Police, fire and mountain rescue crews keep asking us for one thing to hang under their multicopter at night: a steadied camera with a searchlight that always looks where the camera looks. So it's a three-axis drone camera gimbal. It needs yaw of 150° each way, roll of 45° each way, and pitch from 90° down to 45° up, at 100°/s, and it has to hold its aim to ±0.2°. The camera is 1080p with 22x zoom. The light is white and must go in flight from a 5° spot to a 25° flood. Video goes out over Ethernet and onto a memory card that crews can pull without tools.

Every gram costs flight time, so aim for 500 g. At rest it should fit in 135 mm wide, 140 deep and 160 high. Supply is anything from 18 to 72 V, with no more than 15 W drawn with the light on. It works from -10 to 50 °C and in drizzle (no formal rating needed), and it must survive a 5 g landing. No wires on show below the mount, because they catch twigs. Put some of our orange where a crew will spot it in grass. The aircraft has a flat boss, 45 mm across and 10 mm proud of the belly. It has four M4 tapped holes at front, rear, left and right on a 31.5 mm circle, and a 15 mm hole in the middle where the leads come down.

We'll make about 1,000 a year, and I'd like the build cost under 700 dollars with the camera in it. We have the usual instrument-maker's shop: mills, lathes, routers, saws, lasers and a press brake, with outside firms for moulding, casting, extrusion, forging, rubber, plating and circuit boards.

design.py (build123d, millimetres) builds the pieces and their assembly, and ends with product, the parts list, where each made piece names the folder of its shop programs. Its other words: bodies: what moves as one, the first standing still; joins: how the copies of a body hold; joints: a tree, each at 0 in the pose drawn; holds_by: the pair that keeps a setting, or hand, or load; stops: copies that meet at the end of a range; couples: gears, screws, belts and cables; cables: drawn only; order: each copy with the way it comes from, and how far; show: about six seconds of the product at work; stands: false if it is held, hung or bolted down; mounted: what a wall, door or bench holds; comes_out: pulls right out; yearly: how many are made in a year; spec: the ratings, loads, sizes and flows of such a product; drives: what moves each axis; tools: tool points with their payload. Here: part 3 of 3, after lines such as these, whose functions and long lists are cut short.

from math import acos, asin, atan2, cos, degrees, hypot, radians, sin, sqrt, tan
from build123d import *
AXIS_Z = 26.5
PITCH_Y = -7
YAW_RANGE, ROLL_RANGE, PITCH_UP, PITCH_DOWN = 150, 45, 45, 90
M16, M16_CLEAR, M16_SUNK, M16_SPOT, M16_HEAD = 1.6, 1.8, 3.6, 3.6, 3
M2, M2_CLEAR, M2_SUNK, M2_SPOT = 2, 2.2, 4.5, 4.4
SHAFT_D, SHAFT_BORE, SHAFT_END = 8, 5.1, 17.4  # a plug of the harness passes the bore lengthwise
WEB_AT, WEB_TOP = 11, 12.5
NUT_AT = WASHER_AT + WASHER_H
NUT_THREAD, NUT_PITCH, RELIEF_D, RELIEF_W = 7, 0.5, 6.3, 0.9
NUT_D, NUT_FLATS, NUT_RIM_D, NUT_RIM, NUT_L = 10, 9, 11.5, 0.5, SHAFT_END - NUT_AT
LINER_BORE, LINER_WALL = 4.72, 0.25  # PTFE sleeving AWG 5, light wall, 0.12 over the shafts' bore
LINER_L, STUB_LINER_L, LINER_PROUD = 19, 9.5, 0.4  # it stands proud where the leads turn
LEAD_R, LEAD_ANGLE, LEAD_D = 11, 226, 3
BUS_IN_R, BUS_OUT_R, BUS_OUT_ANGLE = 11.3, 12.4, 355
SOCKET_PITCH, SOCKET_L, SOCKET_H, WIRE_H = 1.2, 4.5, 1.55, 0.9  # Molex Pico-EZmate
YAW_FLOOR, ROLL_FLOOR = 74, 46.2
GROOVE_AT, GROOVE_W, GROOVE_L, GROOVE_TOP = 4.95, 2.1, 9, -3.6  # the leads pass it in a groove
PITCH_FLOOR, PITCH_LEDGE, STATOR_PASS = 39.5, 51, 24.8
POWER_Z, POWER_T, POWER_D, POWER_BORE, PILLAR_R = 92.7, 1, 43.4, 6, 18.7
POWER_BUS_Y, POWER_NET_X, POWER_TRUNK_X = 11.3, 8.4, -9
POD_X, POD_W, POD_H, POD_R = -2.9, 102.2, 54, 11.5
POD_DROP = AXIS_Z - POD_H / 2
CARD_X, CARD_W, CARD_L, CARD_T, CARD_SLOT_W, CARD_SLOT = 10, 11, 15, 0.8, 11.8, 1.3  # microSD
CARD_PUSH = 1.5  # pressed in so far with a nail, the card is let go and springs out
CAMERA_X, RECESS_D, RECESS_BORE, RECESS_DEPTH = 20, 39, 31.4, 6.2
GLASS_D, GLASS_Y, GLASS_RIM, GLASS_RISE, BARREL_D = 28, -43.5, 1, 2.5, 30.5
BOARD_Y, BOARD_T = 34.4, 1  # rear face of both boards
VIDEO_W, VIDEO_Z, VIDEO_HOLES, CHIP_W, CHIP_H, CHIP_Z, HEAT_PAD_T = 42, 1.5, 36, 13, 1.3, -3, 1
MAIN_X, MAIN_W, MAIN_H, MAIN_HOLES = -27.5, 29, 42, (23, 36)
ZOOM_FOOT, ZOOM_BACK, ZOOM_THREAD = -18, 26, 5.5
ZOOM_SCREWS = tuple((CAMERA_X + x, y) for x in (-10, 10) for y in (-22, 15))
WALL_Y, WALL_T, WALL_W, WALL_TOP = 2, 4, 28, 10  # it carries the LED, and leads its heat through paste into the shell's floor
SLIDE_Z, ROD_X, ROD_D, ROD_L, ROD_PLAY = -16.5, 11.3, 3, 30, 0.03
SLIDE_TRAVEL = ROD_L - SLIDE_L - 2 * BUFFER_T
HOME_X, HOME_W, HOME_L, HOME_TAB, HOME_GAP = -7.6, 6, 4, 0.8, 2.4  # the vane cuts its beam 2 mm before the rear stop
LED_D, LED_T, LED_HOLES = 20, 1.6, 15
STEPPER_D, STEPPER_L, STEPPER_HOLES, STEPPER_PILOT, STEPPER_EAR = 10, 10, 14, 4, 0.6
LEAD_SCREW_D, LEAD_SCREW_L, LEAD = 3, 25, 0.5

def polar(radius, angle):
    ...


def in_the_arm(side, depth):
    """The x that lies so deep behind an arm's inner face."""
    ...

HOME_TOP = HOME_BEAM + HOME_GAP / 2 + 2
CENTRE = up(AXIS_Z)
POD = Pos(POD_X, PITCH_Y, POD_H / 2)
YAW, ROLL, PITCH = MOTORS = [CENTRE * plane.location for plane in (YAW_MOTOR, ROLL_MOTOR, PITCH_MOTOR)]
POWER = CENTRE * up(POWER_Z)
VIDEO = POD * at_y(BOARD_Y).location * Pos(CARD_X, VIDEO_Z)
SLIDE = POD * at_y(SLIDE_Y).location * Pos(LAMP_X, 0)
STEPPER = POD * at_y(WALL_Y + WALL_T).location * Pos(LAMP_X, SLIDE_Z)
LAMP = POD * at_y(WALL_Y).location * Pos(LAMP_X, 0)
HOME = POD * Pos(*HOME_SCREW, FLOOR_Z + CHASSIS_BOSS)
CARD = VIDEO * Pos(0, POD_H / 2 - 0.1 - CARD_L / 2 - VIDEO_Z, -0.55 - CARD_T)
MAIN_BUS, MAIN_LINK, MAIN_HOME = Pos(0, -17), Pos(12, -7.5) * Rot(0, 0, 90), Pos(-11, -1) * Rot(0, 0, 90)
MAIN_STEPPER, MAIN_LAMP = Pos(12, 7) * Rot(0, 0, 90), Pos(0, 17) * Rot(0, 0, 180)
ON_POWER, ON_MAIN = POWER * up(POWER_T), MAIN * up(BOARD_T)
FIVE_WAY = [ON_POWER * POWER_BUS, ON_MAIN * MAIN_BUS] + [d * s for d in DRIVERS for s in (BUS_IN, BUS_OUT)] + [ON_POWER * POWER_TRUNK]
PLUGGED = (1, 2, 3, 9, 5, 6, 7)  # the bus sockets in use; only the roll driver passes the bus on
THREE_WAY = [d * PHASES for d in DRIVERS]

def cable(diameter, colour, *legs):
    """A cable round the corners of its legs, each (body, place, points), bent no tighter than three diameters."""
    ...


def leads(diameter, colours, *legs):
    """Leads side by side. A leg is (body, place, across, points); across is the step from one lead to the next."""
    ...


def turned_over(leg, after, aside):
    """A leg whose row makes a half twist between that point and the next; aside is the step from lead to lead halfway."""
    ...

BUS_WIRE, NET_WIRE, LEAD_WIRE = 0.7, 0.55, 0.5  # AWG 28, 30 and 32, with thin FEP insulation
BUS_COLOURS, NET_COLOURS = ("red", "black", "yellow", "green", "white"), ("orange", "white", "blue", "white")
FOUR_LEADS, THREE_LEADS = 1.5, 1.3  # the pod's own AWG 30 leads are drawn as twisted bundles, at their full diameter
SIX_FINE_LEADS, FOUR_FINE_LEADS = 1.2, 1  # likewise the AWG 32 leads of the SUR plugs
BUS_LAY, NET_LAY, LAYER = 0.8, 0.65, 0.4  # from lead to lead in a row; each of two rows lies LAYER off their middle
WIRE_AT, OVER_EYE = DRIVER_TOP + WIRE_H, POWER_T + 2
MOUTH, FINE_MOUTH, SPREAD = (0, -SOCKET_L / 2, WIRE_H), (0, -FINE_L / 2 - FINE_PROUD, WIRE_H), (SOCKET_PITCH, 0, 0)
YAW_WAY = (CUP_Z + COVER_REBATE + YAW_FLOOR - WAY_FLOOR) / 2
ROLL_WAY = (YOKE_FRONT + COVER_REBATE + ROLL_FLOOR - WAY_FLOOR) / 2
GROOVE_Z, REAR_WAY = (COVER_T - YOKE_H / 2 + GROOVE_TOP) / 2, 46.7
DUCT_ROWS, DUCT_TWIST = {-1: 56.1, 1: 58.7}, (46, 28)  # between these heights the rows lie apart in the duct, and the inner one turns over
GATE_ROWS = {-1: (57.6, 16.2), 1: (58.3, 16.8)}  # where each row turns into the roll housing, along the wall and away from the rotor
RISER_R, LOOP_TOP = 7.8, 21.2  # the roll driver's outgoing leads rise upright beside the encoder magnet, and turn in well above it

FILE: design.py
def down_the_arm(row, lay, x):
    """From the power board's socket at x, through the grommet and the yaw shaft and down the duct. Row 1 is the outer one."""
    shift, sign = row * LAYER, -row
    return [("base", POWER, (SOCKET_PITCH, 0, 0), [(x, POWER_BUS_Y - SOCKET_L / 2, POWER_T + WIRE_H)]),
            ("base", POWER, (SOCKET_PITCH, sign * 0.2, 0), [(x, 7, POWER_T + WIRE_H)]),
            ("base", POWER, (0.6 * lay, sign * lay, 0), [(row * 5.4, 0, OVER_EYE)]),
            ("base", POWER, (0, sign * lay, 0), [(shift, 0, OVER_EYE), (shift, 0, -3)]),
            ("arm", YAW * Rot(0, 0, 45), (0, sign * lay, 0), [(shift, 0, 9)]),
            ("arm", CENTRE, (row * lay, 0, 0), [(0, shift, YAW_FLOOR + 2), (0, shift, YAW_WAY + shift), (0, 23, YAW_WAY + shift), (0, 30, 73.5 + shift),
                                                (0, 44.5 + shift / 2, 73.5 + shift), (0, 56 + shift, 53), *((0, DUCT_ROWS[row], z) for z in DUCT_TWIST)])]


def through_the_yoke(side, row, lay):
    """From the way behind the boss cover, along a channel and through its groove. Row 1 is the outer one."""
    shift, x = row * LAYER, in_the_arm(side, GROOVE_AT + row * LAYER)
    return ("yoke", CENTRE, (0, 0, lay), [(side * 25.5, ROLL_WAY + shift, 0), (side * 31, REAR_WAY + shift, 0), (x - side * 8.5, REAR_WAY + shift, -4),
                                          (x - side * 1.5, 39.5 + shift, GROOVE_Z), (x - side * 1.5, 30, GROOVE_Z), (x, 24, GROOVE_Z), (x, 17.8, GROOVE_Z)])


def through_the_stub(row, lay):
    """From the left groove, round into the idler stub, and out of it in the pod."""
    shift = row * LAYER
    return [("yoke", CENTRE, (0, 0, lay), [(-58.1 - shift, 11, -2), (-58.1 - shift, 8, -0.8), (-60.65 - shift, 2, 0), (-60.65 - shift, PITCH_Y - shift, 0), (-57, PITCH_Y - shift, 0)]),
            ("pod", POD, (0, 0, lay), [(-48, -shift, POD_DROP), (-43.6 + shift, -shift, POD_DROP), (-43.6 + shift, 4, POD_DROP)])]


*TRUNK, TRUNK_DUCT = down_the_arm(-1, BUS_LAY, POWER_TRUNK_X)

# The harness is made up beforehand. Its plugs pass the shafts lengthwise; then the slit liners are slipped over the leads and pressed home.
# The leads lie loose in the ways, and twist in the shafts. Those in the pod have loops that reach the rear cover while it lies outside.
# In the roll housing they are staked with neutral-cure silicone, clear of all that turns: both rows to the wall at the duct's foot, the
# Ethernet row to the incoming plug, and the outgoing row by a fillet between its plug and where it stands upright
# Every bus plug is wired alike: pin 1 red, 12 V; 2 black, ground; 3 yellow, motor bus; 4 green and 5 white, serial control.
CABLES = [
    # power board to yaw driver
    *leads(BUS_WIRE, BUS_COLOURS, ("base", FIVE_WAY[0], SPREAD, [MOUTH, (0, -5.5, WIRE_H)]), ("base", FIVE_WAY[2], SPREAD, [(0, -5.5, WIRE_H), MOUTH])),
    # power board to roll driver
    *leads(BUS_WIRE, BUS_COLOURS, *TRUNK, *turned_over(TRUNK_DUCT, -2, (0, BUS_LAY, 0)),
           ("arm", CENTRE, SPREAD, [(0, *GATE_ROWS[-1]), (0, ROLL_FLOOR + WIRE_AT, 15.5), (0, ROLL_FLOOR + WIRE_AT, BUS_IN_R + SOCKET_L / 2)])),
    # roll driver to pitch driver
    *leads(BUS_WIRE, BUS_COLOURS, ("arm", FIVE_WAY[5], SPREAD, [MOUTH, (0, -4.55, WIRE_H)]),
           ("arm", ROLL, (0, -BUS_LAY, 0), [(RISER_R, 0, LOOP_TOP), (-LAYER, 0, LOOP_TOP), (-LAYER, 0, 16)]),
           ("yoke", CENTRE, (0, 0, -BUS_LAY), [(LAYER, ROLL_FLOOR + 2, 0), (LAYER, ROLL_WAY + LAYER, 0)]),
           *turned_over(through_the_yoke(1, 1, -BUS_LAY), 1, (0, BUS_LAY, 0)),
           ("yoke", CENTRE, (0, 0, SOCKET_PITCH), [(PITCH_FLOOR + WIRE_AT, 10, 0), (PITCH_FLOOR + WIRE_AT, PITCH_Y + BUS_IN_R + SOCKET_L / 2, 0)])),
    # branch to the main board, welded to those leads and sleeved in the right channel
    *leads(BUS_WIRE, BUS_COLOURS, ("yoke", CENTRE, (0, 0, -BUS_LAY), [(31, REAR_WAY - LAYER, 0), (25.5, ROLL_WAY - LAYER, 0)]),
           through_the_yoke(-1, -1, -BUS_LAY), *through_the_stub(-1, -BUS_LAY),
           ("pod", POD, (0, 0, -BUS_LAY), [(-44, 19, -6), (-6, 19, -6), (-6, 25, -6)]), ("pod", POD, (SOCKET_PITCH, 0, -SOCKET_PITCH), [(MAIN_X, 25, -6)]),
           ("pod", POD, SPREAD, [(MAIN_X, 25, -22.5)]), ("pod", FIVE_WAY[1], SPREAD, [(0, -5.5, WIRE_H), MOUTH])),
    # Ethernet, from the power board to the video module; its two pairs are drawn untwisted
    *leads(NET_WIRE, NET_COLOURS, *down_the_arm(1, NET_LAY, POWER_NET_X),
           ("arm", CENTRE, (SOCKET_PITCH, 0, 0), [(0, *GATE_ROWS[1]), (0, 62.1, 14.8)]), ("arm", CENTRE, (NET_LAY + 0.2, 0, 0), [(-1, 64.9, 10), (-5.1, 64.9, 4.5)]),
           ("arm", CENTRE, (NET_LAY, 0, NET_LAY), [(-5.1, 64.9, 0)]), ("arm", CENTRE, (0, 0, NET_LAY), [(-LAYER, 64.9, 0), (-LAYER, 62, 0)]),
           ("yoke", CENTRE, (0, 0, NET_LAY), [(-LAYER, ROLL_FLOOR + 2, 0), (-LAYER, ROLL_WAY + LAYER, 0)]), through_the_yoke(-1, 1, NET_LAY), *through_the_stub(1, NET_LAY),
           ("pod", POD, (0, 0, NET_LAY + 0.2), [(-42, 24, 12.5), (-30, 24, 12.5), (-30, 9, 12.5), (CARD_X - 16.75, 9, 12.5), (CARD_X - 16.75, BOARD_Y - BOARD_T - 2, 12.5)])),
    # phases
    *[cable(LEAD_WIRE, colour, (body, motor, [(*polar(LEAD_R + offset, LEAD_ANGLE), 9.5), (*polar(LEAD_R + offset, LEAD_ANGLE), WIRE_AT)]),
            (body, socket_place, [(-1.5 * offset, -3.1, WIRE_H), (-1.5 * offset, -SOCKET_L / 2, WIRE_H)]))
      for body, motor, socket_place in zip(("base", "arm", "yoke"), MOTORS, THREE_WAY) for offset, colour in ((-0.7, "yellow"), (0, "green"), (0.7, "white"))],
    # main board to video module, stepper, LED and home sensor; the zoom block's folded flex
    cable(SIX_FINE_LEADS, "grey", ("pod", ON_MAIN * MAIN_LINK, [FINE_MOUTH]), ("pod", VIDEO, [(-19, -9, BOARD_T + WIRE_H)])),
    cable(FOUR_FINE_LEADS, "grey", ("pod", ON_MAIN * MAIN_STEPPER, [FINE_MOUTH, (0, -6.2, WIRE_H)]), ("pod", POD, [(-9.3, 22, 6), (-38, 22, 5), (-38, 11, 4)]),
          ("pod", STEPPER, [(0, 19.5, -5), (0, STEPPER_D / 2 + 1.5, -5)])),
    cable(FOUR_LEADS, "red", ("pod", ON_MAIN * MAIN_LAMP, [MOUTH, (0, -7.1, WIRE_H)]), ("pod", POD, [(MAIN_X, 22.5, 24.1), (-39, 22.5, 21), (-39, 12, 21), (-2, 12, 21)]),
          ("pod", LAMP, [(23.5, 20, LED_T + WIRE_H), (0, 18, LED_T + WIRE_H), (0, 8, LED_T + WIRE_H)])),
    cable(THREE_LEADS, "grey", ("pod", ON_MAIN * MAIN_HOME, [MOUTH, (0, -6.5, WIRE_H)]), ("pod", POD, [(-32, 16, -1), (0, 16, 0), (HOME_X + 1, 0, 4)]),
          ("pod", HOME, [(1, -(WALL_T + HOME_L) / 2, HOME_TOP)])),
    cable(0.3, "orange", ("pod", POD, [(CAMERA_X, y, z) for y, z in ((14, 16.8), (17, 16.8), (17, 19.5), (-12, 19.5), (-12, 22.5), (27, 22.5),
                                                                     (27, VIDEO_Z + 16), (BOARD_Y - BOARD_T - 2, VIDEO_Z + 16))])),
]


def copies(name, *numbers):
    """One number, or the first and the last."""
    return [f"{name}-{n}" for n in range(numbers[0], numbers[-1] + 1)]


def put(names, way, travel):
    return {"put": [names] if isinstance(names, str) else names, "from": list(way), "travel": travel}


def made(folder, material, finish):
    return {"folder": folder, "material": material, "finish": finish}


def bought(name, material, finish, grams, **more):
    return {"bought": name, "material": material, "finish": finish, "grams": grams, **more}


def thread(male, diameter, pitch, start, end):
    return {"male": male, "d": diameter, "pitch": pitch, "from": list(start), "to": list(end)}


UP, DOWN, FRONT, BACK, LEFT, RIGHT = (0, 0, 1), (0, 0, -1), (0, -1, 0), (0, 1, 0), (-1, 0, 0), (1, 0, 0)
ALLOY, HARD_ALLOY, SHEET, PROFILE = "aluminium 6061-T6", "aluminium 7075-T6", "aluminium 5052-H32", "aluminium 6063-T6"
LAMINATE = "phenolic laminate"
BLACK, ORANGE, CLEAR, HARD_COAT = "#1e1e1f anodised", "#ee8a1e anodised", "#c4c6c8 anodised", "#55565a anodised"
BEARING, PITCH_BEARING = "flanged ball bearing MF148ZZ 8 x 14 x 4", "flanged ball bearing MF128ZZ 8 x 12 x 3.5"
BIG_MOTOR = "frameless brushless outer-rotor motor 2806, 12 slots, 14 poles of N42SH, 14 ohm, 0.04 N m"
SMALL_MOTOR = "frameless brushless outer-rotor motor 2405, 12 slots, 14 poles of N42SH, 16 ohm, 0.025 N m"
SLEEVING = f"slit PTFE sleeving AWG 5, light wall, ASTM D3295, bore {LINER_BORE}, wall {LINER_WALL}"
FOCUS_MOTOR = "micro stepper motor 10 mm, 3.3 V 20 ohm, with lead screw M3 x 0.5"


def bearing(number, kind="Bearing"):
    return copies(f"{kind} outer ring", number) + copies(f"{kind} inner ring", number)


def close_motor(number, way):
    """Wave washer and nut, then the magnet, and the driver board with its sockets."""
    return [put(f"Wave washer-{number}", way, 15), put(f"Magnet nut-{number}", way, 15), put(f"Encoder magnet-{number}", way, 15),
            {"group": f"driver {number}", "steps": [{"put": [f"Driver board-{number}"]},
                                                    put(copies("Bus socket", 2 * number + 1, 2 * number + 2) + copies("Phase socket", number), way, 5)]},
            put(f"@driver {number}", way, 15), put(copies("Bus plug", 2 * number + 1) + copies("Phase plug", number), way, 15)]


MAIN_SOCKETS, MAIN_PLUGS = ([f"Bus {part}-2", *(f"{name} {part}-1" for name in ("Lamp", "Sensor", "Video", "Stepper"))] for part in ("socket", "plug"))
POWER_SOCKETS = ["Supply and network socket-1", "Serial socket-1", "Bus socket-1", "Bus socket-9", "Signal socket-1"]

product = {
    "name": "Three-axis drone camera gimbal",
    "yearly": 1000,
    "pieces": {
        "Upper plate": made("upper_plate", LAMINATE, "#242425 plastic"),
        "Lower plate": made("lower_plate", LAMINATE, "#242425 plastic"),
        "Damper": made("damper", "silicone", "black rubber"),
        "Catch post": made("catch_post", HARD_ALLOY, BLACK),
        "Catch disc": made("catch_disc", SHEET, BLACK),
        "Yaw housing": made("yaw_housing", ALLOY, BLACK),
        "Yaw lid": made("yaw_lid", "PC-ABS", "black plastic"),
        "Yaw arm": made("yaw_arm", HARD_ALLOY, BLACK),
        "Arm cover": made("arm_cover", SHEET, BLACK),
        "Roll cap": made("roll_cap", "PA6-GF30", "black plastic"),
        "Yoke": made("yoke", HARD_ALLOY, BLACK),
        "Left yoke cover": made("left_yoke_cover", SHEET, BLACK),
        "Right yoke cover": made("right_yoke_cover", SHEET, BLACK),
        "Boss cover": made("boss_cover", SHEET, BLACK),
        "Hub ring": made("hub_ring", ALLOY, ORANGE),
        "Hub cap": made("hub_cap", SHEET, BLACK),
        "Motor shaft": {**made("motor_shaft", HARD_ALLOY, CLEAR),
                        "threads": [thread(True, NUT_THREAD, NUT_PITCH, (0, 0, NUT_AT + RELIEF_W), (0, 0, SHAFT_END))]},
        "Magnet nut": {**made("magnet_nut", ALLOY, "aluminium"), "threads": [thread(False, NUT_THREAD, NUT_PITCH, (0, 0, 0), (0, 0, NUT_L))]},
        "Stator carrier": made("stator_carrier", ALLOY, BLACK),
        "Rotor cup": made("rotor_cup", ALLOY, BLACK),
        "Idler stub": made("idler_stub", HARD_ALLOY, HARD_COAT),
        "Pod shell": made("pod_shell", PROFILE, BLACK),
        "Bezel": made("bezel", "ASA", "#ee8a1e plastic"),
        "Rear cover": made("rear_cover", ALLOY, BLACK),
        "Face plate": made("face_plate", "PC", "#141414 plastic"),
        "Fresnel lens": made("fresnel_lens", "acrylic", "#8f9193 translucent plastic"),
        "Lens gasket": made("lens_gasket", "foam", "black foam"),
        "Chassis": made("chassis", ALLOY, BLACK),
        "Lamp slide": made("lamp_slide", PROFILE, HARD_COAT),
        "Light baffle": made("baffle", SHEET, BLACK),
        "Balance weight": made("balance_weight", "brass C360", "brass"),
        "Power board": made("power_board", "FR4", "green"),
        "Driver board": made("driver_board", "FR4", "green"),
        "Main board": made("main_board", "FR4", "green"),
        "Stator": bought(BIG_MOTOR, "electrical steel M270-35A", "copper", 15.5),
        "Rotor": bought(BIG_MOTOR, "steel", "steel", 9),
        "Pitch stator": bought(SMALL_MOTOR, "electrical steel M270-35A", "copper", 10),
        "Pitch rotor": bought(SMALL_MOTOR, "steel", "steel", 7),
        "Bearing outer ring": bought(BEARING, "steel", "steel", 1.7),
        "Bearing inner ring": bought(BEARING, "steel", "steel", 0.45),
        "Pitch bearing outer ring": bought(PITCH_BEARING, "steel", "steel", 0.8),
        "Pitch bearing inner ring": bought(PITCH_BEARING, "steel", "steel", 0.35),
        "Wave washer": bought("wave spring washer 8.1 x 10.2 x 0.15, free height 1.1, 15 N at 0.6", "stainless spring steel 301", "steel", 0.05),  # drawn flat
        "Encoder magnet": bought("encoder ring magnet 13.6 x 10 x 3, magnetised across, neodymium N48H", "neodymium", "nickel", 1.5),
        "Stop pin": {"bought": "ISO2338 2.5x6"},
        "Shaft liner": bought(f"{SLEEVING}, cut {LINER_L} long", "PTFE", "white plastic", 0.17),
        "Stub liner": bought(f"{SLEEVING}, cut {STUB_LINER_L} long", "PTFE", "white plastic", 0.08),
        "Harness grommet": bought("silicone grommet for a 6 mm hole in a 1 mm panel, bore 4.4", "silicone", "black rubber", 0.06),
        "Buffer washer": bought("silicone washer 3 x 5 x 0.5", "silicone", "black rubber", 0.01),
        "Lead grommet": bought("silicone sleeve 3 x 2, cut 2 long", "silicone", "black rubber", 0.01),
        "Zoom camera block": bought("22x zoom camera block, 1/2.7 inch CMOS 1080p, 3.3 V 1 W, brass inserts in its feet", "PC", "#101010 plastic", 55,
                                    threads=[thread(False, M2, 0.4, (x - CAMERA_X, y, ZOOM_FOOT), (x - CAMERA_X, y, ZOOM_FOOT + ZOOM_THREAD)) for x, y in ZOOM_SCREWS]),
        "Camera glass": bought("coated front lens 28 mm, plano-convex", "glass", "clear", 3.5),  # the zoom block's own front lens
        "Video module": bought("IP video encoder module 42 x 42, H.265, Ethernet, push-push microSD socket, 12 V 2 W", "FR4", "#1d3f8a plastic", 10),
        "Memory card": bought("microSD card 32 GB", "plastic", "black plastic", 0.25),
        "Thermal pad": bought("thermal pad 13 x 13 x 1, 3 W/mK", "silicone", "light grey rubber", 0.4),
        "Searchlight LED": bought("white LED 6500 K 3 V 3 W on a 20 mm aluminium star, with a 10k thermistor", "aluminium", "white plastic", 1.4),  # on thermal paste
        "Condenser lens": bought("aspheric condenser lens 18 mm, focal length 15", "PC", "clear", 1.7),
        "Home sensor": bought("slotted photo-interrupter with a screw tab, gap 2.4, 3.3 V 10 mA, open collector", "PC", "black plastic", 0.3),
        "Focus stepper": bought(FOCUS_MOTOR, "steel", "steel", 3),
        "Focus lead screw": bought(FOCUS_MOTOR, "stainless steel", "steel", 1.3, threads=[thread(True, LEAD_SCREW_D, LEAD, (0, 0, 1.2), (0, 0, LEAD_SCREW_L))]),
        "Guide rod": bought("shoulder screw 3 x 30, M2, ground", "stainless steel", "steel", 2, threads=[thread(True, M2, 0.4, (0, 0, 0), (0, 0, -3.5))]),
        "Supply and network socket": bought("Molex PicoBlade header 53398, 9 ways, top entry, 125 V, 1 A a pin", "PA6", "#e8e2d0 plastic", 0.35),
        "Serial socket": bought("Molex PicoBlade header 53398, 3 ways, top entry, 125 V 1 A", "PA6", "#e8e2d0 plastic", 0.15),
        **{f"{name} {part}": bought(f"Molex Pico-EZmate {kind}, {ways} ways, keyed, 2.5 A", "PA6", colour, 0.015 * ways)
           for name, ways in (("Bus", 5), ("Signal", 4), ("Phase", 3), ("Lamp", 4), ("Sensor", 3))
           for part, kind, colour in (("socket", "header", "black plastic"), ("plug", "crimp plug", "#e8e2d0 plastic"))},
        **{f"{name} {part}": bought(f"JST SUR {kind}, {ways} ways, keyed, 0.5 A a pin", "PA6", "#e8e2d0 plastic", 0.01 * ways)
           for name, ways in (("Video", 6), ("Stepper", 4)) for part, kind in (("socket", "side-entry header"), ("plug", "plug"))},
        # metal on metal has medium thread lock, and so has each magnet nut; a screw that clamps or enters a plastic has a dry nylon patch, or forms its own thread
        "Plate screw": {"bought": "ISO7045 M2x5", "finish": "blackened steel"},
        "Sunk screw": bought("countersunk screw ISO 7046 M1.6 x 4, with thread lock", "stainless steel", "steel", 0.07,
                               threads=[thread(True, M16, 0.35, (0, 0, (M16 - M16_SUNK) / 2), (0, 0, -4))]),
        "Short screw": {"bought": "ISO7045 M1.6x3"},
        "Cap screw": {"bought": "ISO7045 M1.6x4", "finish": "blackened steel"},
        "Long screw": {"bought": "ISO7045 M1.6x5", "finish": "blackened steel"},
        "Camera screw": {"bought": "ISO10642 M2x12"},
        "Cover screw": bought("wafer-head screw M1.6 x 3, head 3 x 0.5, with a nylon patch", "steel", "blackened steel", 0.06,
                              threads=[thread(True, M16, 0.35, (0, 0, 0), (0, 0, -3))]),
        "Face screw": {"bought": "TAPPING 1.7x5"},
    },
    "bodies": {
        "base": ["Upper plate-1"],
        "arm": ["Yaw arm-1", "Arm cover-1", "Roll cap-1", "Rotor-1", "Motor shaft-1", "Wave washer-1", "Magnet nut-1", "Encoder magnet-1", "Stator-2",
                "Driver board-2", "Shaft liner-1", "Lead grommet-2", "Phase socket-2", "Phase plug-2", *copies("Bus socket", 5, 6), *copies("Bus plug", 5, 6),
                *copies("Bearing inner ring", 1, 2), *copies("Bearing outer ring", 3, 4), *copies("Sunk screw", 1, 4), *copies("Cap screw", 1, 3), *copies("Cover screw", 1, 4)],
        "yoke": ["Yoke-1", "Left yoke cover-1", "Right yoke cover-1", "Boss cover-1", *copies("Hub ring", 1, 2), *copies("Hub cap", 1, 2), "Rotor-2",
                 "Motor shaft-2", "Wave washer-2", "Magnet nut-2", "Encoder magnet-2", "Pitch stator-1", "Stator carrier-1", "Driver board-3", "Stop pin-1",
                 "Shaft liner-2", "Lead grommet-3", "Phase socket-3", "Phase plug-3", *copies("Bus socket", 7, 8), "Bus plug-7", *copies("Bearing inner ring", 3, 4),
                 *copies("Pitch bearing outer ring", 1, 3), *copies("Sunk screw", 5, 8), *copies("Long screw", 1, 3), *copies("Cover screw", 5, 8)],
        "pod": ["Pod shell-1", "Bezel-1", "Rear cover-1", "Face plate-1", "Fresnel lens-1", "Lens gasket-1", "Chassis-1", "Light baffle-1", "Zoom camera block-1",
                "Camera glass-1", "Focus stepper-1", *copies("Guide rod", 1, 2), "Main board-1", "Video module-1", "Thermal pad-1", "Searchlight LED-1",
                "Pitch rotor-1", "Rotor cup-1", "Motor shaft-3", "Wave washer-3", "Magnet nut-3", "Encoder magnet-3", "Idler stub-1", "Stub liner-1",
                *MAIN_SOCKETS, *MAIN_PLUGS, "Home sensor-1", *copies("Buffer washer", 1, 4), *copies("Cap screw", 4, 5), *copies("Face screw", 1, 3),
                *copies("Pitch bearing inner ring", 1, 3), *copies("Sunk screw", 9, 26), *copies("Short screw", 7, 19), *copies("Long screw", 4, 11),
                "Balance weight-1", *copies("Camera screw", 1, 4)],
        "slide": ["Lamp slide-1", "Condenser lens-1"],
        "card": ["Memory card-1"],
        "lead screw": ["Focus lead screw-1"],
    },
    "joins": [
        *[[damper, plate, "snap"] for damper in copies("Damper", 1, 8) for plate in ("Upper plate-1", "Lower plate-1")],
        *[[post, "Upper plate-1", "glue"] for post in copies("Catch post", 1, 2)],
        ["Yaw lid-1", "Yaw housing-1", "snap"],
        # motors and bearings sit in retaining compound; the boss cover, the hub caps and the foot of the arm cover on permanent acrylic film.
        # The thermal pad is tacky and squeezed
        *[[part, seat, "glue"] for part, seat in (
            ("Stator-1", "Yaw housing-1"), ("Stator-2", "Yaw arm-1"), ("Pitch stator-1", "Stator carrier-1"), ("Rotor-1", "Yaw arm-1"), ("Rotor-2", "Yoke-1"),
            ("Pitch rotor-1", "Rotor cup-1"), ("Arm cover-1", "Yaw arm-1"), ("Boss cover-1", "Yoke-1"), ("Fresnel lens-1", "Face plate-1"), ("Condenser lens-1", "Lamp slide-1"),
            ("Camera glass-1", "Zoom camera block-1"), ("Thermal pad-1", "Rear cover-1"), *zip(copies("Encoder magnet", 1, 3), copies("Magnet nut", 1, 3)),
            *zip(copies("Hub cap", 1, 2), copies("Hub ring", 1, 2)), ("Hub ring-1", "Yoke-1"), ("Hub ring-2", "Yoke-1"),
            *zip(copies("Bearing outer ring", 1, 4) + copies("Pitch bearing outer ring", 1, 3), 2 * ["Yaw housing-1"] + 2 * ["Yaw arm-1"] + 2 * ["Stator carrier-1"] + ["Yoke-1"]),
            # the motors' inner rings set under the wave washer's preload; the idler's floats on its stub
            *zip(copies("Bearing inner ring", 1, 4) + copies("Pitch bearing inner ring", 1, 2), sorted(2 * copies("Motor shaft", 1, 3))))],
        ["Stop pin-1", "Yoke-1", "press"], ["Stub liner-1", "Idler stub-1", "press"], ["Harness grommet-1", "Power board-1", "snap"],
        *[[liner, shaft, "press"] for liner, shaft in zip(copies("Shaft liner", 1, 2), copies("Motor shaft", 1, 2))],
        *[[grommet, web, "press"] for grommet, web in zip(copies("Lead grommet", 1, 3), ("Yaw housing-1", "Yaw arm-1", "Stator carrier-1"))],
        *[[washer, rod, "press"] for washer, rod in zip(copies("Buffer washer", 1, 4), 2 * copies("Guide rod", 1, 2))],
        *[[socket, board, "solder"] for board, sockets in (
            ("Power board-1", POWER_SOCKETS), ("Main board-1", MAIN_SOCKETS),
            *[(f"Driver board-{n}", copies("Bus socket", 2 * n + 1, 2 * n + 2) + copies("Phase socket", n)) for n in (1, 2, 3)]) for socket in sockets],
        # the plugs click into their sockets and come out by hand
        *[[f"Bus plug-{n}", f"Bus socket-{socket}", "press"] for n, socket in enumerate(PLUGGED, 1)],
        *[[f"{name} plug-{n + 1}", f"{name} socket-{n + 1}", "press"] for name, count in (("Signal", 1), ("Phase", 3), ("Lamp", 1), ("Sensor", 1), ("Video", 1), ("Stepper", 1)) for n in range(count)],
    ],
    "joints": [
        {"name": "yaw", "type": "hinge", "on": "base", "moves": "arm", "at": [0, 0, AXIS_Z + YAW_FLOOR + WEB_TOP / 2], "axis": [0, 0, 1], "range": [-YAW_RANGE, YAW_RANGE]},
        {"name": "roll", "type": "hinge", "on": "arm", "moves": "yoke", "at": [0, ROLL_FLOOR + WEB_TOP / 2, AXIS_Z], "axis": [0, 1, 0], "range": [-ROLL_RANGE, ROLL_RANGE]},
        {"name": "pitch", "type": "hinge", "on": "yoke", "moves": "pod", "at": [0, PITCH_Y, AXIS_Z], "axis": [1, 0, 0], "range": [-PITCH_UP, PITCH_DOWN]},
        {"name": "lamp focus", "type": "slide", "on": "pod", "moves": "slide", "at": list((SLIDE * Pos(-ROD_X, SLIDE_Z)).position), "axis": [0, 1, 0],
         "range": [-SLIDE_TRAVEL / 2, SLIDE_TRAVEL / 2]},
        {"name": "focus screw", "type": "hinge", "on": "pod", "moves": "lead screw", "at": list(STEPPER.position), "axis": [0, 1, 0]},
        # the latch and the ejector spring are inside the socket
        {"name": "card", "type": "slide", "on": "pod", "moves": "card", "at": list(CARD.position), "axis": [0, 0, 1], "range": [-CARD_PUSH, CARD_L],
         "comes_out": True, "holds_by": ["Memory card-1", "Video module-1"]},
    ],
    # the ranges of yaw, roll and pitch are the controller's; their lugs, tooth and pin meet a few degrees further on
    "stops": [{"joint": "lamp focus", "at": -SLIDE_TRAVEL / 2, "between": ["Lamp slide-1", "Buffer washer-3"]},
              {"joint": "lamp focus", "at": SLIDE_TRAVEL / 2, "between": ["Lamp slide-1", "Buffer washer-1"]},
              {"joint": "card", "at": -CARD_PUSH, "between": ["Memory card-1", "Video module-1"]}],
    # it is the screw that drives the slide
    "couples": [{"follows": "focus screw", "drive": "lamp focus", "ratio": -360 / LEAD, "between": ["Focus lead screw-1", "Lamp slide-1"]}],
    "drives": [
        {"joint": "yaw", "by": ["Stator-1", "Rotor-1"], "rated": 0.04, "peak": 0.058, "speed": 100, "brake": False},
        {"joint": "roll", "by": ["Stator-2", "Rotor-2"], "rated": 0.04, "peak": 0.058, "speed": 100, "brake": False},
        {"joint": "pitch", "by": ["Pitch stator-1", "Pitch rotor-1"], "rated": 0.025, "peak": 0.036, "speed": 100, "brake": False},
        {"joint": "lamp focus", "by": ["Focus stepper-1", "Focus lead screw-1"], "rated": 0.8, "peak": 1.2, "speed": 8, "brake": False},
    ],
    "tools": [{"on": "Camera glass-1", "at": [POD_X + CAMERA_X, PITCH_Y + GLASS_Y - GLASS_RISE, POD_H / 2], "payload_kg": 0}],  # camera and lamp are built in
    # Rails
    #   18 to 72 V, at most 15 W, which is 0.83 A at 18 V: from the aircraft to the supply and network socket, on two pins a pole;
    #     fuse, reverse diode, surge clamp and a limiter with soft start on the power board
    #   12 V, 3.5 A, clamped and proof against a short: from the power board's converter, on the bus leads, to the yaw, roll and pitch drivers and the main board.
    #     The controller holds the three motors together to 0.3 A, and so all loads to 1.08 A; without that limit, peaks would reach 3.3 A
    #   3.3 V: from a regulator on each driver board (30 mA) and a converter on the main board (0.1 A)
    # Loads and inputs
    #   yaw, roll and pitch motor, 0.14 A each from 12 V at rated torque and at most 0.3 A together: three half bridges on their driver board, by the phase leads
    #   three angle encoders: Hall chip on each driver board, beside the ring magnet; motor bus and serial control are three of the five bus leads
    #   searchlight, 1 A at 3 V (0.3 A from 12 V): constant-current converter on the main board, by the red bundle, which also brings its thermistor
    #   focus stepper, 0.17 A a phase, and its home sensor: bridge and input on the main board, by two grey bundles; the inertial sensor is on the main board
    #   video module, 12 V 0.25 A with the zoom block: by a grey bundle from the main board, on two pins a pole; Ethernet by its two pairs; zoom block by the orange flex
    #   no brakes, fans or stop button: the drives go limp when the aircraft cuts the supply
    "cables": CABLES,
    # each length of the harness is laid before its liner and its cover go on; the pod is closed with its leads plugged in, and the power board, lid and plates come last
    "order": [
        {"put": ["Yaw housing-1"]},
        put("Lead grommet-1", DOWN, 8), put(bearing(1), DOWN, 8), put(bearing(2), UP, 15), put("Stator-1", DOWN, 12),
        {"group": "arm", "steps": [
            {"put": ["Yaw arm-1"]}, put("Rotor-1", UP, 10), put("Motor shaft-1", UP, 15), put(copies("Sunk screw", 1, 4), UP, 20),
            put("Lead grommet-2", FRONT, 10), put(bearing(3), FRONT, 8), put(bearing(4), BACK, 8), put("Stator-2", FRONT, 12)]},
        put("@arm", DOWN, 25),
        *close_motor(1, UP), put(copies("Short screw", 1, 3), UP, 15), put("Shaft liner-1", UP, 25),
        put("Arm cover-1", (0, -1, -1), 3), put(copies("Cover screw", 1, 4), DOWN, 8),
        {"group": "yoke", "steps": [{"put": ["Yoke-1"]}, put("Rotor-2", BACK, 10), put("Motor shaft-2", BACK, 15), put(copies("Sunk screw", 5, 8), BACK, 20)]},
        put("@yoke", FRONT, 25),
        *close_motor(2, BACK), put("Shaft liner-2", BACK, 20), put("Bus plug-6", BACK, 15),
        put("Roll cap-1", BACK, 10), put(copies("Cap screw", 1, 3), BACK, 12), put("Boss cover-1", FRONT, 10),
        {"group": "shell", "steps": [
            {"put": ["Pod shell-1"]},
            {"group": "pitch rotor", "steps": [{"put": ["Rotor cup-1"]}, put("Pitch rotor-1", RIGHT, 8)]},
            {"put": ["@pitch rotor"], "path": [[-10, 0, 0], [0, -65, 0]]}, put(copies("Sunk screw", 13, 16), RIGHT, 8)]},
        put("@shell", FRONT, 70),
        {"put": ["Idler stub-1"], "path": [[12, 0, 0], [0, -60, 0]]}, put(copies("Sunk screw", 17, 20), LEFT, 15), put("Stop pin-1", LEFT, 12),
        put("Motor shaft-3", RIGHT, 25), put(copies("Sunk screw", 9, 12), RIGHT, 25),
        {"group": "pitch stator", "steps": [{"put": ["Stator carrier-1"]}, put("Lead grommet-3", LEFT, 10), put(bearing(1, "Pitch bearing"), LEFT, 8),
                                            put(bearing(2, "Pitch bearing"), RIGHT, 8), put("Pitch stator-1", LEFT, 10)]},
        put("@pitch stator", RIGHT, 20),
        *close_motor(3, RIGHT), put(copies("Long screw", 1, 3), RIGHT, 12), put(bearing(3, "Pitch bearing"), LEFT, 10), put("Stub liner-1", LEFT, 15),
        put(["Left yoke cover-1", "Right yoke cover-1"], DOWN, 15), put(copies("Cover screw", 5, 8), DOWN, 15),
        put("Hub ring-1", LEFT, 5), put("Hub cap-1", LEFT, 5), put("Hub ring-2", RIGHT, 5), put("Hub cap-2", RIGHT, 5),
        {"group": "optics", "steps": [
            {"put": ["Chassis-1"]}, put(["Focus stepper-1", "Focus lead screw-1"], BACK, 30), put(copies("Short screw", 15, 16), BACK, 15),
            put("Searchlight LED-1", FRONT, 10), put(copies("Cap screw", 4, 5), FRONT, 10), put("Home sensor-1", UP, 20), put("Short screw-19", UP, 20),
            put("Light baffle-1", UP, 45), put(copies("Short screw", 17, 18), UP, 45),
            {"group": "condenser", "steps": [
                {"put": ["Lamp slide-1"]}, put("Condenser lens-1", FRONT, 10),
                *[step for n in (1, 2) for step in ({"group": f"rod {n}", "steps": [{"put": [f"Guide rod-{n}"]}, put(f"Buffer washer-{n + 2}", BACK, 36)]},
                                                    put(f"@rod {n}", FRONT, 30), put(f"Buffer washer-{n}", BACK, 6))]]},
            put("@condenser", FRONT, 40),
            put("Zoom camera block-1", UP, 45), put(copies("Camera screw", 1, 4), DOWN, 12), put("Camera glass-1", FRONT, 5), put("Lens gasket-1", FRONT, 10)]},
        put("@optics", FRONT, 75), put(copies("Sunk screw", 21, 24), DOWN, 10),
        put("Bezel-1", FRONT, 15), put(copies("Long screw", 4, 7), FRONT, 15),
        {"group": "face", "steps": [{"put": ["Face plate-1"]}, put("Fresnel lens-1", BACK, 10)]}, put("@face", FRONT, 10), put(copies("Face screw", 1, 3), BACK, 82),
        {"group": "rear", "steps": [
            {"put": ["Rear cover-1"]}, put("Balance weight-1", FRONT, 5), put(copies("Sunk screw", 25, 26), BACK, 7),
            put("Thermal pad-1", FRONT, 5), put("Video module-1", FRONT, 10),
            {"group": "main board", "steps": [{"put": ["Main board-1"]}, put(MAIN_SOCKETS, FRONT, 5)]},
            put("@main board", FRONT, 10), put(copies("Short screw", 7, 14), FRONT, 10), put(MAIN_PLUGS[:3], FRONT, 5),
            {"put": MAIN_PLUGS[3:], "path": [[2.5, 0, 0], [0, -10, 0]]}]},
        {"put": ["@rear"], "path": [[0, 6.5, 0], [0, 0, -60]]}, put(copies("Long screw", 8, 11), BACK, 7), put("Memory card-1", UP, 18),
        {"group": "power board", "steps": [{"put": ["Power board-1"]}, put(POWER_SOCKETS, UP, 5), put("Harness grommet-1", UP, 5)]},
        put("@power board", UP, 10), put(copies("Short screw", 4, 6), UP, 10), put(["Bus plug-1", "Bus plug-4", "Signal plug-1"], UP, 10),
        put("Yaw lid-1", UP, 15), put("Lower plate-1", UP, 10), put(copies("Plate screw", 1, 3), UP, 10),
        put(copies("Damper", 1, 8), UP, 10),
        {"group": "upper plate", "steps": [{"put": ["Upper plate-1"]}, put(copies("Catch post", 1, 2), UP, 25)]}, put("@upper plate", UP, 10),
        *[{"put": [f"Catch disc-{n}"], "path": [[0, 0, -5], [side * 60, 0, 0]]} for n, side in ((1, -1), (2, 1))],
        put(copies("Plate screw", 4, 5), DOWN, 10),
    ],
    "show": [
        {"move": {"yaw": 100, "pitch": 30}, "seconds": 1.2}, {"light": True, "seconds": 0.3},
        {"move": {"yaw": -70, "pitch": 55, "lamp focus": -7}, "seconds": 1.8},
        {"move": {"yaw": 0, "pitch": 90, "lamp focus": 7}, "seconds": 1},
        {"move": {"pitch": -20, "roll": 30}, "seconds": 1}, {"move": {"pitch": 0, "roll": -30}, "seconds": 0.8},
        {"move": {"roll": 0, "lamp focus": 0}, "seconds": 0.6},
    ],
    "stands": False,
    "mounted": ["Upper plate-1"],
    "spec": {"size": [120.4, 126, 146], "grams": 500, "volts": 72, "watts": 15, "celsius": [-10, 50], "use": "vehicle, outdoor"},
}
